Subject: Soldier nutcracker for the Christmas range

Hello,

We supply gift shops, and we would like a table nutcracker with a soldier figure. Families bring it out in December, pass it round with a bowl of mixed nuts, and leave it standing on the sideboard as an ornament. We expect to sell 10,000 a year.

It has to take everything from a 16 mm hazelnut to a 32 mm walnut, with one press per nut. One hand works it while the other steadies it. A walnut can need 800 N to crack, and we want no more than 200 N from the user's hand, whatever the size of the nut. The hardest almonds need about 1,500 N. Strong users will lean on it to get there, and nothing may crack or bend when they do.

It should stay open by itself while a nut is laid in. When shut, it must stop with at least 8 mm left where the nut sits, so that kernels and fingertips aren't crushed. It must not tip up when pressed.

Shut, it must fit our gift box, which is 210 x 65 x 155 mm high inside. It may weigh 750 g at most.

It lives indoors, gets wiped with a damp cloth and spends most of the year in a cupboard. Surfaces that touch the nuts must meet the EU food contact rules (Regulation 1935/2004).

We are an ordinary giftware maker, with woodworking, metal casting, machining, sheet metal and painting in house, and outside suppliers for mouldings, turned and formed parts, springs, plating and fasteners.

Please let us have a proposal.

Kind regards

# The design

**What the nuts and the hand ask for**

The everyday case is 800 N at the nut from 200 N at the hand, a ratio of at least 4. The strength case is the hardest almond at 1,500 N. The working range is 16 to 32 mm, and the box limits the length to 210 mm.

A screw press would give the force easily. But going from a walnut to a hazelnut means 16 mm of travel, more than five turns at a 3 mm pitch, and the brief wants one press per nut. So it is a lever.

**Where the nut sits on the lever**

With the pivot between nut and hand, the pivot carries the sum of the two forces. With the nut between pivot and hand, it carries only the difference. I choose the second, with the nut 28 mm from the pivot and the handle's end at 163 mm. A hand pressing 160 mm out gets 160/28 = 5.7.

For strength I take 270 N at the hand, which gives about 1,540 N at the nut. The pivot then carries 1,540 - 270 = 1,270 N, against 1,810 N for the other layout.

The push must land inside the base. The irons therefore stand 20 mm forward of the plinth's middle. The handle's end swings no further back than about 90 mm from the middle of a 200 mm plinth, so it stays about 10 mm inside the end.

**A soldier that holds the lever open**

The figure could stand on the base, but the bare lever would then have to swing to some 80 degrees before it stayed open. Standing on the lever's arch, the soldier tips forward with it and brings the balance point down to an estimated 63 degrees. The lever opens to 70 degrees. There a radial face in the lever meets a shoulder on the fixed jaw, with the sword's tip still about 65 mm above the table.

That stop is small, about 8 mm² at 8.5 mm from the pivot. A 100 N pull at the handle's end puts 100 x 163/8.5 = 1,900 N on it, or about 240 MPa. It is there for the lever's weight and a light hand.

**Jaws that grip but never meet**

Both jaws are hollow, with a 20 mm radius, so the nut is held fore and aft. The arch has nine teeth standing 1.3 mm proud, and the cradle has nine matching grooves. Behind the cradle a hump takes the lever's heel, about 51 mm from the pivot. This leaves 10 mm between the arch's tooth tips and the cradle. The sides stay open for loading.

**Iron for the loop, wood for the base**

The load runs from the nut through the cradle, front post, rivet and lever, and closes there. Only the hand's force reaches the table.

The lever's weakest section is the neck behind the heel, 14 mm wide and about 9.4 mm deep. At 270 N it sees 270 x 92 = 24,800 N·mm. With its rounded edges allowed for, that is about 133 MPa. Oak breaks in bending at around 100 MPa, so a wooden lever of this size would break. At the root of the handle's peak I estimate about 190 MPa. Grey iron EN-GJL-250 breaks at 250 MPa, and 250/190 = 1.3 is too little for a brittle iron. Both castings are therefore of ductile iron EN-GJS-500-7, which yields at 320 MPa and takes the figure's relief straight from the mould. The neck's top is in tension, so a 6 mm radius blends it into the peak of the handle.

The cradle bridges a window in the fixed jaw. Taken as simply supported, it sees 1,540 x 29.5 x 13.5/43 = 14,300 N·mm on about 100 mm³, or 143 MPa.

An iron base would break the mass limit: even a 5 mm plate of 200 x 57 mm weighs 410 g, on top of nearly 600 g of castings. The plinth is therefore oak, 17 mm thick, with a cove round its sides.

**A pivot that can't be riveted tight**

A forked joint would load the pin in double shear. But three layers in 11 mm leave cheeks under 4 mm thick in cast iron, and the slot would lie across the mould's pull. I half-lap the two lugs instead, which takes one milled lap on each.

A plain solid rivet would swell in the holes as it is closed and could lock the lever. This one is a semi-tubular shoulder rivet. The lever's 6.5 mm hole turns on its 6.35 mm shank, and its shoulder seats on the fixed lug. A 4.8 mm tail passes through that lug, and only its hollow end is rolled over. The shank is 6.75 mm long against 6.45 mm of lever lug, so the shoulder, not the rolling, sets the 0.3 mm of end play.

In single shear the tail carries 1,270/18.1 = 70 MPa. The lap also tries to tip the rivet, and the seated shoulder resists that.

**Making 10,000 a year**

*Castings.* Both are green-sand cast from match plates, parted on their middle planes. The jaw's window then opens along the pull and needs no core. The relief has no undercuts, and the walls have 2 degrees of draft. The soldier's chest, 14 to 15 mm thick, freezes last, and ductile iron needs more feeding than grey, so a large side riser feeds it through the back of the head. The laps, the rivet's seat and the sole are milled, the pivot holes drilled, and the lever's hole reamed. Both castings are tumbled and painted black with food-safe paint, and the soldier is then coloured by hand.

*Rivet.* Cold headed from soft C10C steel and brass plated.

*Plinth.* Routed from planed board with the grain lengthwise, then sanded and painted.

*Bought.* Two blackened 3 x 16 countersunk wood screws. They stand 10.5 mm from the middle plane, so a 9 mm countersink clears the 10 mm web by 1 mm.

**Putting it together**

The lever is laid on the fixed jaw's lug, and the rivet is pushed in from the near side. Its head is supported while the hollow end is rolled over, with an estimated 3 kN at most. The lever must then fall shut by itself. The riveted irons go on the plinth, and both screws are driven from above, the rear one with the lever open and the front one with it shut, so that the driver passes the iron.

**Check against the brief**

- **Box, 210 x 65 x 155 mm:** met, at 200 x 57 x 137 mm shut.
- **Mass, 750 g:** about 700 g by estimate; to be weighed on the first samples.
- **Nuts of 16 to 32 mm, one press:** met. A 32 mm walnut holds the lever about 41 degrees open, out of 70.
- **200 N at the hand for 800 N:** met on small nuts, which need about 140 N, but missed on the largest walnut unless the hand presses at the handle's very end. On a 32 mm walnut the raised handle's end is 131 mm from the pivot horizontally, and the nut's push passes 31 mm from it: 800 x 31/131 = about 190 N. Even if tipping in the lap doubles the rivet's load of 610 N, friction adds only 2 x 610 x 0.2 x 3.2/131 = 6 N. With a handle 25 mm shorter, the end would be only 112 mm out and the hand would need 800 x 31/112 = about 220 N. A palm centred 25 mm in from the present end needs the same straight down, so the lever and the nut's seat must be redrawn for a higher ratio at that opening.
- **1,500 N without damage:** to be tested. The rivet's shear is low, but the sums leave out its tipping in the lap. That has to be worked out before release, for the rivet and for both lugs, which are only half as thick there. On nominal stress the cradle's bridge has a factor of 320/143 = 2.2 against bending and the neck 320/133 = 2.4. The root of the handle's peak has about 320/190 = 1.7.
- **Stays open:** to be tested, as the 63 degrees is an estimate and leaves only 7 degrees to the stop.
- **8 mm left when shut:** met where the nut sits, with 10 mm. The heel still closes right onto the hump, and in front of the nut the jaws close to about 2 mm. Both places can pinch a fingertip, and must be shielded or redrawn before release.
- **No tipping when pressed:** met for a downward push, about 10 mm inside the plinth's end at worst. With a 32 mm walnut in, a push square to the raised handle would land behind the plinth; how firmly the other hand must then hold the front down is still to be worked out. Fully open, the lever's weight lies an estimated 7 mm in front of the pivot, still about 17 mm inside the plinth's front end, so it doesn't tip forward by itself.
- **Food contact and wiping:** to be tested, including paint wear on the teeth.

Three more weak spots remain. Fresh paint cuts the pivot's running play from 0.15 to 0.07 mm until it wears in. Once it has, the handle's end can wag 0.15/6.15 x 163 = 4.0 mm each way. And nothing stops bits of shell leaving sideways. They can hit an eye, so a leaflet in the box tells users to lay a napkin over the nut before they press, and to keep faces away from its sides.

To do next:

1. Redraw the lever and the nut's seat for the largest walnut, and shield or redraw the places that pinch.
2. Work out the rivet's tipping in the lap, the strength of both lugs, and the hold that the front needs.
3. Pour samples in the ductile iron, weigh them, and try whether the lever stays open.
4. Press them to 1,500 N, and measure the hand's force at 800 N on a 32 mm nut.

design.py (build123d, millimetres) builds the pieces and their assembly, and ends with product, the parts list, where each made piece names the folder of its shop programs. Its other words: bodies: what moves as one, the first standing still; joins: how the copies of a body hold; joints: a tree, each at 0 in the pose drawn; holds_by: the pair that keeps a setting, or hand, or load; stops: copies that meet at the end of a range; order: each copy with the way it comes from, and how far; show: about six seconds of the product at work; set: formed after fitting; yearly: how many are made in a year; spec: the ratings, loads, sizes and flows of such a product; tolerances: datums, sizes and fits that matter, by piece.

FILE: design.py
"""Table nutcracker: a cast iron lever with a soldier, riveted to a cast iron jaw on an oak plinth."""
from functools import cache
from math import asin, degrees

from build123d import *


# Plinth
PLINTH_L, PLINTH_W, PLINTH_H = 200, 57, 17
STEP_IN, STEP_H, LIP_IN = 8, 1.5, 4
COVE_R, COVE_IN, COVE_Z = 8, 5, 10
PLINTH_CORNER, PLINTH_EDGE = 1.5, 1
TIERS = [(0, COVE_Z), (LIP_IN, PLINTH_H - STEP_H), (STEP_IN, PLINTH_H)]  # (inset, top) of base, lip and field
PILOT_D, PILOT_DEPTH = 2.1, 12.5
IRONS_X = 20  # the sole's middle is so far forward of the plinth's, to keep the handle's end over the wood

# Countersunk wood screws 3 x 16, with a 90 degree head
SCREW_D, SCREW_HEAD = 3, 6
SCREW_L, SCREW_HOLE, SINK_D = 16, 3.4, 9  # the countersink goes on past the head, out of the foot's slope
REAR_SCREW_X, SCREW_Y = -55, 10.5
FRONT_SCREW_X = 44  # on the far side, where the tools pass the lug
SCREWS = [(REAR_SCREW_X, -SCREW_Y), (FRONT_SCREW_X, SCREW_Y)]

# Pivot: the lugs are half-lapped on a semi-tubular shoulder rivet. Its shoulder seats on the fixed lug, and only its hollow end
# is rolled over, with 3 kN at most, so that the solid part swells in neither hole.
PIVOT = (55.5, 42)  # from the middle of the sole
HEAD_D, HEAD_H, HEAD_EDGE, NECK_R = 9, 2, 0.5, 0.2
LEVER_HOLE, JAW_HOLE, LEAD_IN = 6.5, 4.9, 0.3  # the lever's is reamed
SHANK_D, TAIL_D = LEVER_HOLE - 0.15, JAW_HOLE - 0.1  # paint takes 0.08 of each play
HOLLOW_D, HOLLOW_DEPTH, SET_D = 3.4, 0.5, 7.4  # the hollow reaches so deep into the lug; the rolled end
SEAT_D, SEAT_Z = 10, 6.5  # a faced boss under the head lengthens the lever's bearing
END_PLAY = 0.3  # the shank is so much longer than the lever's lug, so that the painted lever stays free
LAP_GAP = 0.05  # from each lug's face to the middle plane
HEAD_Z = SEAT_Z + END_PLAY - 2 * LAP_GAP
LUG_R, LUG_HALF = 6.5, 5.5  # the fixed lug
LEVER_LAP_R, LAP_EXIT = LUG_R + 1, 140  # the lap's wall leaves its arc at that angle, to run out blunt
LAP_FACE, LAP_CHAMFER = 2.5, 55  # its face that meets the opening stop, and the break at the nose
JAW_LAP_R = 9
POST_LEAN = 20  # of the post's front edge, below the lug
OPENING = 70  # past about 63 the lever's weight holds it open
STOP_ANGLE, STOP_R, STOP_HALF, STOP_EDGE = -20, 11, 4.8, 0.6  # the opening stop, a radial shoulder on the fixed lug
STOP = [(0, 0, 0), (STOP_R, STOP_ANGLE, 0.8), (10, -75, 0)]  # (distance, angle, radius) from the pivot

# Both castings lie in XY and are parted at z = 0; their far faces repeat the near ones
# Outlines are lists of corners (x, y, radius).
DRAFT = 2
PANEL_DEPTH, PANEL_SLOPE, PANEL_R, PANEL_RIM = 1.8, 40, 2.1, 1
TOOTH_PITCH, TOOTH_H = 3, 1.3

# Fixed jaw, from the middle of its sole
FOOT_L, FOOT_W, FOOT_NOSE = 132, 30, 4
FOOT_RIDGE, FOOT_EDGE, FOOT_BLEND = 6.5, 4, 2
SCREW_SEAT = FOOT_RIDGE - (FOOT_RIDGE - FOOT_EDGE) * (2 * SCREW_Y + SCREW_HEAD) / FOOT_W  # a head is flush on the low side of the slope
SINK_TOP = SCREW_SEAT + (SINK_D - SCREW_HEAD) / 2
WAIST_W, WAIST_FROM, WAIST_TO = 24, -35, 30
JAW_HALF, JAW_EDGE = 5, 1.6
HUMP_Y = 39.5  # the closing stop
CRADLE_X, CRADLE_TEETH = 27.5, 9
CRADLE = [(14.5, HUMP_Y, 3), (CRADLE_X, 33.5, 20), (42, 40.5, 3)]
POST_TOP = Vector(PIVOT) + Vector(LUG_R, 0).rotate(Axis.Z, -POST_LEAN)
POST_WAIST = POST_TOP + Vector(0, -14).rotate(Axis.Z, -POST_LEAN)
JAW = [(-61.5, 2, 0), (-58.5, 27.5, 6), (-31, 21.7, 45), (-15, 25.5, 18), (-1.5, HUMP_Y, 7), *CRADLE,  # rear rib, hump
       (PIVOT[0], 40.5, 0), (POST_TOP.X, POST_TOP.Y, 0), (POST_WAIST.X, POST_WAIST.Y, 25), (57.5, 13, 15), (61, 2, 0),  # front post
       (41.5, 2, 0), (41, 25, 3), (-2, 25, 3), (-5, 2, 0)]  # window
WINDOW_BORDER = [(-17.5, -3, 3), (30, -3, 3), (40.5, 32, 3), (-7.5, 32, 6)]
REAR_PANEL = [(-47, -3, 3), (-26, -3, 3), (-14, 23, 3), (-30.5, 18.5, 38), (-46.5, 22, 3)]
DIMPLE, DIMPLE_R, DIMPLE_DEPTH = [(-1, 36.5), (3, 36.5), (8, 36), (13, 35.5)], 2, 0.7

# Lever, from its pivot
LEVER_HALF, LEVER_EDGE = 5.5, 2
HEEL_Y = HUMP_Y - PIVOT[1]
ARCH = [(-46, HEEL_Y, 8), (-31, 7.5, 20), (-13, 0.5, 6)]
ARCH_TEETH, ARCH_TEETH_HALF = 9, 3
NECK_HALF, NECK_BLEND = 7, 6  # the neck is wider than the jaw, and is blended into the handle's peak
FLARE = [(-90, NECK_HALF, 0), (-64, NECK_HALF, 15), (-57.5, LEVER_HALF, 10), (20, LEVER_HALF, 0)]  # (x, half width, radius)
LEVER = [(-81, 6.8, 2.4), (-68.5, 4.3, 12), (-56.5, HEEL_Y, 6), *ARCH,  # heel
         (-8.5, 1, 1.5), (-1, -11, 7), (10.5, 0, 7), (10.5, 9, 6.5), (-6, 11.5, 20),  # lug, nose
         (-14, 17.5, 1.5), (-10, 22.5, 4), (-14, 29.5, 4), (-48, 28.5, 5), (-52, 21, 4), (-47.5, 17.5, 1),  # scrolls
         (-56, 11, 14), (-68, 13.7, 20), (-81, 13, 2.4)]  # neck
LEVER_PANEL = [(-57.5, 1, 3), (-47.5, 1.5, 8), (-31, 11, 20), (-4, 0.5, 3), (-22, 17, 6), (-23, 25, 3), (-39, 25, 3),
               (-41.5, 16, 8), (-54.5, 7.5, 3)]
SCROLLS = [((-45.5, 23.5), 4.8, 250, 1), ((-16, 24), 4.4, 290, -1)]  # (eye, radius, angle where the curl starts, hand)
CURL_R, CURL_DEPTH = 1, 0.7
# The handle's round back, (x, y, half height, half width) from its tip to its peak, and the scalloped fin below it
BACK = [(-163.3, -17.8, 0.8, 1), (-162.8, -16.5, 2.2, 2.8), (-161.3, -13, 3, 4.2), (-158, -7.5, 3.3, 4.9), (-152.5, -1.3, 3.4, 5.4),
        (-145, 4.2, 3.4, 5.9), (-136, 8, 3.4, 6.2), (-124, 10.2, 3.6, 6.3), (-111, 10.5, 3.6, 6.4), (-99, 10.7, 3.7, 7), (-86, 10.8, 3.9, 7.8),
        (-78, 11.1, 4.1, 8.2), (-74, 11.8, 4.2, 8.2), (-71.3, 14, 3.2, 6.8), (-70, 16.8, 2, 4.4), (-69.5, 18.8, 0.8, 1.8)]
FIN_HALF, FIN_EDGE = 3, 1.4
FIN = [(-160.5, -17.5, 1.8), (-154.5, -12.5, 8), (-150.5, -6, 3), (-145, -3.8, 8), (-141.5, 0, 3), (-136.5, 1, 10),
       (-132.5, 3.2, 3), (-127.5, 2.5, 8), (-123.5, 4.4, 3), (-117.5, 2.8, 6), (-111.5, 4.8, 3), (-105.5, 2.8, 6), (-99.5, 4.9, 3),
       (-93.5, 2.8, 6), (-88, 5, 3), (-81, -2, 2.2), (-75, 8, 2),
       (-71.5, 8, 1.8), (-71.5, 12.5, 1.8), (-126, 11.5, 40), (-145.5, 4.5, 30), (-158.5, -7.5, 15), (-163, -14.5, 1.8)]

# Soldier: the hat is a flattened solid of revolution; the other forms are (outline, height of base, height of crown)
HAT_X, HAT_FLAT = -31.5, 0.5
HAT = [(0, 60, 0), (11.6, 60.5, 1), (12.7, 63.5, 1), (12.5, 64.5, 1), (14.2, 71.5, 2), (6.5, 74.3, 1.5), (3.3, 78.3, 5), (0, 78.3, 0)]
NOTCHES, NOTCH_Y, NOTCH_PITCH, NOTCH_R, NOTCH_DEPTH = 4, 66.5, 6.5, 3, 0.7
HEAD = ([(-32, 66), (-42, 63), (-46, 57), (-49.5, 49), (-47.5, 43), (-42, 38), (-31, 36), (-21, 39), (-17.5, 45), (-14.5, 50),
         (-16.5, 54.5), (-21.5, 62.5)], 0, 6.2)
FORMS = {
    "coat": ([(-32, 46), (-42, 43), (-44, 36), (-43.5, 27), (-40, 19), (-31, 15), (-22, 18), (-15, 26), (-13.5, 35), (-18.5, 43)], 0, 6),
    "coat tail": ([(-43.5, 30), (-42.5, 25.5), (-39, 21.5), (-34, 21), (-35, 25.5), (-40, 28)], 2.5, 6.4),
    "belt": ([(-31, 22.5), (-40, 22), (-40.5, 19), (-31, 18.3), (-21.5, 18.7), (-21.5, 22)], 3.1, 6.1),
    "collar": ([(-28, 42), (-27, 37), (-21, 38), (-18.5, 41), (-22, 43)], 2.5, 6),
    "sleeve": ([(-31.5, 43.5), (-37.5, 41), (-37.8, 31), (-36.5, 20), (-31, 16.5), (-25.5, 20), (-25.5, 31), (-26, 41)], 3, 7),
    "epaulette": ([(-31.5, 45), (-35.5, 42), (-34.5, 38), (-28.5, 38), (-27.5, 42)], 4, 7.6),
    "cuff": ([(-31, 22), (-35.5, 21), (-35.5, 16.5), (-31, 15.5), (-26.5, 16.5), (-26.5, 21)], 3.2, 7.4),
    "hand": ([(-31, 19), (-34.5, 16), (-34.5, 9.5), (-31, 7.5), (-27.5, 9.5), (-27.5, 16)], 3.4, 6.7),
    "sword arm": ([(-22, 38), (-23, 28), (-14, 24.5), (-6, 26), (-4, 34), (-12, 36)], 0, 4.7),
    "sword cuff": ([(-11, 36), (-14, 32), (-14, 26), (-11, 23.5), (-8, 26), (-7.5, 32.5)], 0, 5.3),
    "fist": ([(-3.5, 34), (-8, 32), (-8.5, 27), (-3.5, 24.5), (1.2, 26.5), (1.8, 32)], 0, 4.4),
    "hilt": ([(-3.5, 29), (-8, 26), (-6.5, 21), (-3, 19), (0, 21), (1, 26)], 0, 3.8),
    "blade": ([(9.3, 51.5), (6, 49), (1.5, 43.5), (-4, 38), (-8, 34), (-5, 29), (1.5, 31), (6.5, 38.5), (10.3, 45.5), (10.8, 49.5)], 0, 3.3),
}
TROUSERS, TROUSERS_HALF, TROUSERS_EDGE = [(-38.5, 7, 1.5), (-22.5, 7, 1.5), (-22.5, 18, 1.5), (-38.5, 18, 1.5)], 5.8, 1
DOME = [(1, 0), (0.97, 0.35), (0.89, 0.66), (0.74, 0.87), (0.52, 0.97), (0.3, 1)]  # (size, height) of a form's sections
BUTTONS, BUTTON_AT, BUTTON_PITCH, BUTTON_R = 3, (-23.5, 32), 3.8, 2.2
STRAND_R, STRAND_DEPTH = 1.1, 0.4
HAIR = [((-41, 60), (-47, 54)), ((-37.5, 60), (-48, 50.5)), ((-34, 60), (-47.5, 47.5)), ((-31.5, 59), (-46, 45.5)),
        ((-31.5, 56), (-44.5, 43.5)), ((-31.5, 53), (-42.5, 42)), ((-31.5, 50), (-40, 41))]
FACE = [((-30.5, 61), (-30.5, 44)), ((-29, 51.5), (-17, 49)), ((-29, 47), (-19, 45.5))]  # hairline and the two creases of the moustache


def outline(corners):
    """A face from corners, each rounded to its radius."""
    with BuildLine() as line:
        FilletPolyline([c[:2] for c in corners], radius=[c[2] for c in corners], close=True)
    face = Face(line.wire())
    return face if face.normal_at().Z > 0 else -face


def pad(face, height, edge, angle=DRAFT):
    """A drafted pad on the parting, with its top edge rounded."""
    with BuildPart() as part:
        extrude(face, height)
        draft(part.faces().filter_by(Plane.XY, reverse=True), Plane.XY, angle)
        fillet(part.faces().sort_by(Axis.Z)[-1].edges(), edge)
    return part.part


def panel(corners, face_z):
    """What a sunk panel with sloping sides takes out of the face at that height."""
    return pad(outline(corners), PANEL_DEPTH + 0.1, PANEL_R, PANEL_SLOPE).mirror(Plane.XY).moved(Pos(0, 0, face_z + 0.1))


def form(points, base, crown):
    """A rounded form of the figure, lofted through shrinking copies of its outline."""
    edge = Wire([Edge.make_spline([Vector(p) for p in points], periodic=True)])
    middle = Face(edge).center()
    return Solid.make_loft([edge.scale(size, about=middle).moved(Pos(0, 0, base + (crown - base) * rise)) for size, rise in DOME])


def surface(body, point):
    """The body's highest point over a point of the parting."""
    return body.find_intersection_points(Axis(Vector(point) + Vector(0, 0, 20), (0, 0, -1)))[0][0]


def groove(body, points, r, depth):
    """A round groove that follows the body's face and runs out at both ends."""
    lifts = [r + 0.2, *[r - depth] * (len(points) - 2), r + 0.2]
    path = Edge.make_spline([surface(body, p) + Vector(0, 0, lift) for p, lift in zip(points, lifts)])
    return Solid.sweep(Face(Wire.make_circle(r, Plane(path @ 0, z_dir=path % 0))), path)


def teeth(hollow, count):
    """Vees that point down, evenly spaced along a hollow jaw of three corners and square to it."""
    vee = Face(Wire.make_polygon([(0, -TOOTH_H), (TOOTH_H + 1, 1), (-TOOTH_H - 1, 1)]))
    with BuildLine() as line:
        rim = FilletPolyline([c[:2] for c in hollow], radius=hollow[1][2])
    flank, arc, _ = line.edges().sort_by(Axis.X)
    places = [(flank.length + arc.length / 2 + (k - (count - 1) / 2) * TOOTH_PITCH) / rim.length for k in range(count)]
    return [Plane(rim @ u, x_dir=rim % u, z_dir=(0, 0, 1)) * vee for u in places]


def lever_lap_wall(stock=0):
    """Corners of the lap's wall: a tangent at the rear, an arc, the radial face that lands on the opening stop, and a chamfer."""
    r, angle = LEVER_LAP_R - stock, STOP_ANGLE + OPENING
    rear = Vector(r, 0).rotate(Axis.Z, LAP_EXIT)
    front = Vector(r, 0).rotate(Axis.Z, angle - degrees(asin(stock / r)))
    knee = front + Vector(LAP_FACE + 1.5 * stock, 0).rotate(Axis.Z, angle)
    return rear + Vector(0, 15).rotate(Axis.Z, LAP_EXIT), rear, front, knee, knee + Vector(8, 0).rotate(Axis.Z, angle + LAP_CHAMFER)


def lever_lap(stock=0):
    """The room in the lever for the fixed lug and its shoulder."""
    start, rear, front, knee, end = lever_lap_wall(stock)
    out = 2 * LEVER_LAP_R
    with BuildSketch() as lap:
        with BuildLine():
            Polyline(front, knee, end, (out, end.Y), (out, -out), (start.X, -out), start, rear)
            RadiusArc(rear, front, LEVER_LAP_R - stock)
        make_face()
    return lap.face()


def jaw_lap(stock=0):
    """The room in the fixed jaw for the lever's lug and nose; its lower wall is square to the post's front edge."""
    r = JAW_LAP_R - stock
    return Pos(PIVOT) * Rot(Z=-POST_LEAN) * outline([(-r, -r, r), (2 * r, -r, 0), (2 * r, 2 * r, 0), (-r, 2 * r, 0)])


def soldier():
    """The near half of the figure, up to the hat."""
    with BuildPart() as figure:
        add(form(*HEAD))
        strands = [[Edge.make_line(*ends) @ t for t in (0, 0.15, 0.38, 0.62, 0.85, 1)] for ends in HAIR + FACE]
        add([groove(figure.part, strand, STRAND_R, STRAND_DEPTH) for strand in strands], mode=Mode.SUBTRACT)
        add(pad(outline(TROUSERS), TROUSERS_HALF, TROUSERS_EDGE))
        for shape in FORMS.values():
            add(form(*shape))
        with Locations(BUTTON_AT), GridLocations(0, BUTTON_PITCH, 1, BUTTONS) as row:
            buttons = [surface(figure.part, p.position) - Vector(0, 0, BUTTON_R / 2) for p in row]
        with Locations(*buttons):
            Sphere(BUTTON_R)
    return figure.part


def hat():
    with BuildPart() as crown:
        revolve(outline(HAT), Axis.Y)
        scale(by=(1, 1, HAT_FLAT), about=(0, 0, 0))
        notches = [surface(crown.part, (NOTCH_PITCH * (k - (NOTCHES - 1) / 2), NOTCH_Y)) for k in range(NOTCHES)]
        with Locations(*[(p.X, p.Y, side * (p.Z + NOTCH_R - NOTCH_DEPTH)) for p in notches for side in (1, -1)]):
            Sphere(NOTCH_R, mode=Mode.SUBTRACT)
    return crown.part.moved(Pos(HAT_X, 0))


def lever_blank():
    """The near half of the lever's body, with the handle's round back."""
    spine = Edge.make_spline([Vector(x, y) for x, y, _, _ in BACK])
    with BuildPart() as blank:
        extrude(outline(LEVER), NECK_HALF + 1)
        draft(blank.faces().filter_by(Plane.XY, reverse=True), Plane.XY, DRAFT)
        above = [(x, 2 * NECK_HALF, 0) for x, _, _ in (FLARE[-1], FLARE[0])]
        extrude(Plane.XZ * outline(FLARE + above), 40, both=True, mode=Mode.SUBTRACT)
        fillet(blank.edges(Select.NEW), LEVER_EDGE)
        for x, y, high, wide in BACK:
            with BuildSketch(Plane((x, y), x_dir=(0, 0, 1), z_dir=spine.tangent_at(Vector(x, y)))):
                Ellipse(wide, high)
                split(bisect_by=Plane.YZ)
        loft()
        fillet(blank.edges(Select.NEW).filter_by_position(Axis.Z, 0.1, NECK_HALF).sort_by(Axis.X)[-1], NECK_BLEND)
    return blank.part


@cache
def lever_casting():
    with BuildPart() as lever:
        add(lever_blank())
        add(panel(LEVER_PANEL, LEVER_HALF), mode=Mode.SUBTRACT)
        fillet(lever.edges(Select.NEW), PANEL_RIM)
        for eye, r, start, hand in SCROLLS:
            curl = [Vector(eye) + Vector(r * (1 - k / 11), 0).rotate(Axis.Z, start + hand * 36 * k) for k in range(10)]
            add(groove(lever.part, curl, CURL_R, CURL_DEPTH), mode=Mode.SUBTRACT)
        extrude(teeth(ARCH, ARCH_TEETH), ARCH_TEETH_HALF, taper=DRAFT)
        add(pad(outline(FIN), FIN_HALF, FIN_EDGE))
        add(soldier())
        mirror(about=Plane.XY)
        add(hat())
    return lever.part


def make_lever():
    with BuildPart() as lever:
        add(lever_casting())
        extrude(Face(Wire.make_circle(SEAT_D / 2)), SEAT_Z, taper=DRAFT)
        extrude(lever_lap().moved(Pos(0, 0, LAP_GAP)), 2 * LEVER_HALF, dir=(0, 0, -1), mode=Mode.SUBTRACT)
        with Locations((0, 0, SEAT_Z)):
            CounterSinkHole(LEVER_HOLE / 2, LEVER_HOLE / 2 + LEAD_IN, SEAT_Z, 90)
    return lever.part


def foot():
    """The near half of the foot, which slopes away from the parting."""
    end, side, waist = FOOT_L / 2, FOOT_W / 2, WAIST_W / 2
    plan = [(-end, 0, 0), (end, 0, 0), (end - 1, side / 2, 20), (end - FOOT_NOSE, side, 3), (WAIST_TO + 3, side, 3), (WAIST_TO, waist, 2),
            (WAIST_FROM, waist, 2), (WAIST_FROM - 3, side, 3), (FOOT_NOSE - end, side, 3), (1 - end, side / 2, 20)]
    with BuildPart() as plate:
        extrude(Plane.XZ * outline(plan), -FOOT_RIDGE - 1)
        split(bisect_by=Plane((0, FOOT_RIDGE, 0), z_dir=(0, side, FOOT_RIDGE - FOOT_EDGE)), keep=Keep.BOTTOM)
        fillet([e for e in plate.faces().sort_by(Axis.Y)[-1].edges() if e.center().Z > 0.1], JAW_EDGE)
    return plate.part


@cache
def jaw_casting():
    shoulder = [(*tuple(Vector(reach, 0).rotate(Axis.Z, angle))[:2], r) for reach, angle, r in STOP]
    with BuildPart() as jaw:
        add(pad(outline(JAW), JAW_HALF, JAW_EDGE))
        for corners in (WINDOW_BORDER, REAR_PANEL):
            add(panel(corners, JAW_HALF), mode=Mode.SUBTRACT)
            fillet(jaw.edges(Select.NEW).group_by(Axis.Z)[-1], PANEL_RIM)
        add(foot())
        fillet([e for e in jaw.edges(Select.NEW) if e.center().Z > 0.05], FOOT_BLEND)
        add(groove(jaw.part, DIMPLE, DIMPLE_R, DIMPLE_DEPTH), mode=Mode.SUBTRACT)
        extrude(teeth(CRADLE, CRADLE_TEETH), JAW_HALF + 1, taper=-DRAFT, mode=Mode.SUBTRACT)
        with Locations(PIVOT):
            add(pad(Face(Wire.make_circle(LUG_R)), LUG_HALF, JAW_EDGE))
            add(pad(outline(shoulder), STOP_HALF, STOP_EDGE))
        mirror(about=Plane.XY)
    return jaw.part


def make_jaw():
    with BuildPart() as jaw:
        add(jaw_casting())
        extrude(jaw_lap().moved(Pos(0, 0, -LAP_GAP)), 2 * LUG_HALF, dir=(0, 0, 1), mode=Mode.SUBTRACT)
        with Locations(PIVOT):
            Hole(JAW_HOLE / 2)
        with Locations(*[Plane((x, SINK_TOP, -y), z_dir=(0, 1, 0)) for x, y in SCREWS]):
            CounterSinkHole(SCREW_HOLE / 2, SINK_D / 2, FOOT_RIDGE, 90)
    return jaw.part


def make_rivet():
    """As set, with its origin on the castings' middle plane."""
    head, shank, tail, hollow = HEAD_D / 2, SHANK_D / 2, TAIL_D / 2, HOLLOW_D / 2
    floor = HOLLOW_DEPTH - LUG_HALF
    with BuildPart() as rivet:
        with BuildSketch(Plane.XZ) as section:
            with BuildLine():
                Polyline((hollow, -LUG_HALF), (hollow, floor), (0, floor), (0, HEAD_Z + HEAD_H), (head, HEAD_Z + HEAD_H), (head, HEAD_Z),
                         (shank, HEAD_Z), (shank, -LAP_GAP), (tail, -LAP_GAP), (tail, -LUG_HALF), (SET_D / 2, -LUG_HALF))
                TangentArc((hollow, -LUG_HALF), (SET_D / 2, -LUG_HALF), tangent=(0, -1))
            make_face()
            fillet(section.vertices().group_by(Axis.Y)[-1].sort_by(Axis.X)[-1], HEAD_EDGE)
            fillet(section.vertices().filter_by_position(Axis.Y, HEAD_Z - 0.01, HEAD_Z + 0.01), NECK_R)
        revolve(axis=Axis.Z)
    return rivet.part


def make_plinth():
    with BuildPart() as plinth:
        for inset, top in TIERS:
            with BuildSketch():
                RectangleRounded(PLINTH_L - 2 * inset, PLINTH_W - 2 * inset, PLINTH_CORNER)
            extrude(amount=top)
            if inset:
                fillet(plinth.edges().group_by(Axis.Z)[-1], PLINTH_EDGE)
        for plane, width in ((Plane.YZ, PLINTH_W), (Plane.XZ, PLINTH_L)):
            with BuildSketch(plane), Locations((0, COVE_Z)), GridLocations(width + 2 * (COVE_R - COVE_IN), 0, 2, 1):
                Circle(COVE_R)
            extrude(amount=PLINTH_L, both=True, mode=Mode.SUBTRACT)
        with Locations(*[(IRONS_X + x, y, PLINTH_H) for x, y in SCREWS]):
            Hole(PILOT_D / 2, PILOT_DEPTH)
    return plinth.part

def make_screw():
    r, head = SCREW_D / 2, SCREW_HEAD / 2
    with BuildPart() as screw:
        with BuildSketch(Plane.XZ):
            Polygon((0, 0), (0, -SCREW_L), (0.15, -SCREW_L), (r, 1.2 * SCREW_D - SCREW_L), (r, r - head), (head, 0), align=None)
        revolve(axis=Axis.Z)
        for plane in (Plane.XZ, Plane.YZ):  # cross recess, size 1
            with BuildSketch(plane):
                Polygon((-1.6, 0), (-0.5, -1.7), (0.5, -1.7), (1.6, 0), align=None)
            extrude(amount=0.3, both=True, mode=Mode.SUBTRACT)
    return screw.part


AXLE = [IRONS_X + PIVOT[0], 0, PLINTH_H + PIVOT[1]]
UPRIGHT = (90, 0, 0)

if __name__ == "__main__":
    screw = make_screw()
    assembly = Compound(children=[
        Location((0, 0, 0)) * make_plinth(),  # Plinth-1
        Location((IRONS_X, 0, PLINTH_H), UPRIGHT) * make_jaw(),  # Fixed jaw-1
        Location(AXLE, UPRIGHT) * make_lever(),  # Lever-1
        Location(AXLE, UPRIGHT) * make_rivet(),  # Rivet-1
        *[Location((IRONS_X + x, y, PLINTH_H + SCREW_SEAT)) * screw for x, y in SCREWS],  # Screw
    ])

product = {
    "name": "Cast iron soldier nutcracker",
    "yearly": 10000,
    "pieces": {
        "Plinth": {"folder": "plinth", "material": "oak", "finish": "#7d4a48 paint"},
        # Both castings are ductile iron EN-GJS-500-7 in food-safe black paint; the soldier is then coloured by hand
        "Fixed jaw": {"folder": "fixed_jaw", "material": "ductile cast iron", "finish": "#2b2c33 paint"},
        "Lever": {"folder": "lever", "material": "ductile cast iron", "finish": "#2b2c33 paint"},
        "Rivet": {"folder": "rivet", "material": "cold-heading steel C10C", "finish": "brass", "set": True},
        "Screw": {"bought": "WOOD 3x16", "finish": "blackened steel"},
    },
    "bodies": {"stand": ["Plinth-1", "Fixed jaw-1", "Rivet-1", "Screw-1", "Screw-2"], "lever": ["Lever-1"]},
    "joins": [["Rivet-1", "Fixed jaw-1", "stake"]],
    "joints": [{"name": "open", "type": "hinge", "on": "stand", "moves": "lever", "at": AXLE, "axis": [0, 1, 0],
                "range": [0, OPENING], "holds_by": "hand"}],
    "stops": [{"joint": "open", "at": 0, "between": ["Lever-1", "Fixed jaw-1"]},
              {"joint": "open", "at": OPENING, "between": ["Lever-1", "Fixed jaw-1"]}],
    # The shank's length is formed in the die, and gauged from under the head to the shoulder
    "tolerances": {"Rivet": {"datums": [[(HEAD_D + SHANK_D) / 4, 0, HEAD_Z]],
                             "features": [{"at": [(SHANK_D + TAIL_D) / 4, 0, -LAP_GAP], "place": 0.1}]}},
    "order": [
        {"put": ["Plinth-1"]},
        {"group": "irons", "steps": [
            {"put": ["Fixed jaw-1"]},
            {"put": ["Lever-1"], "from": [0, -1, 0], "travel": 25},
            {"put": ["Rivet-1"], "from": [0, -1, 0], "travel": 25}]},
        {"put": ["@irons"], "from": [0, 0, 1], "travel": 30},
        {"put": ["Screw-1", "Screw-2"], "from": [0, 0, 1], "travel": 20},
    ],
    # Shut, the ratio is 5.7: 270 N at the handle's tip gives 1,540 N, for the hardest almond. A 32 walnut holds the lever 41 degrees
    # open, and cracks (800 N) under 195 N straight down. These are for pressing: the opening stop takes about 100 N at the tip.
    "spec": {"size": [PLINTH_L, PLINTH_W, 137], "grams": 700,
             "loads": [{"joint": "open", "newtons": 270}, {"on": "Fixed jaw-1", "newtons": 1540, "way": [0, 0, -1],
                                                           "at": [IRONS_X + CRADLE_X, 0, PLINTH_H + 35.5]}]},
    "show": [{"move": {"open": OPENING}, "seconds": 1.5}, {"move": {"open": 40}, "seconds": 1}, {"move": {"open": 0}, "seconds": 0.8},
             {"move": {"open": 45}, "seconds": 1.4}, {"move": {"open": 0}, "seconds": 1.3}],
}
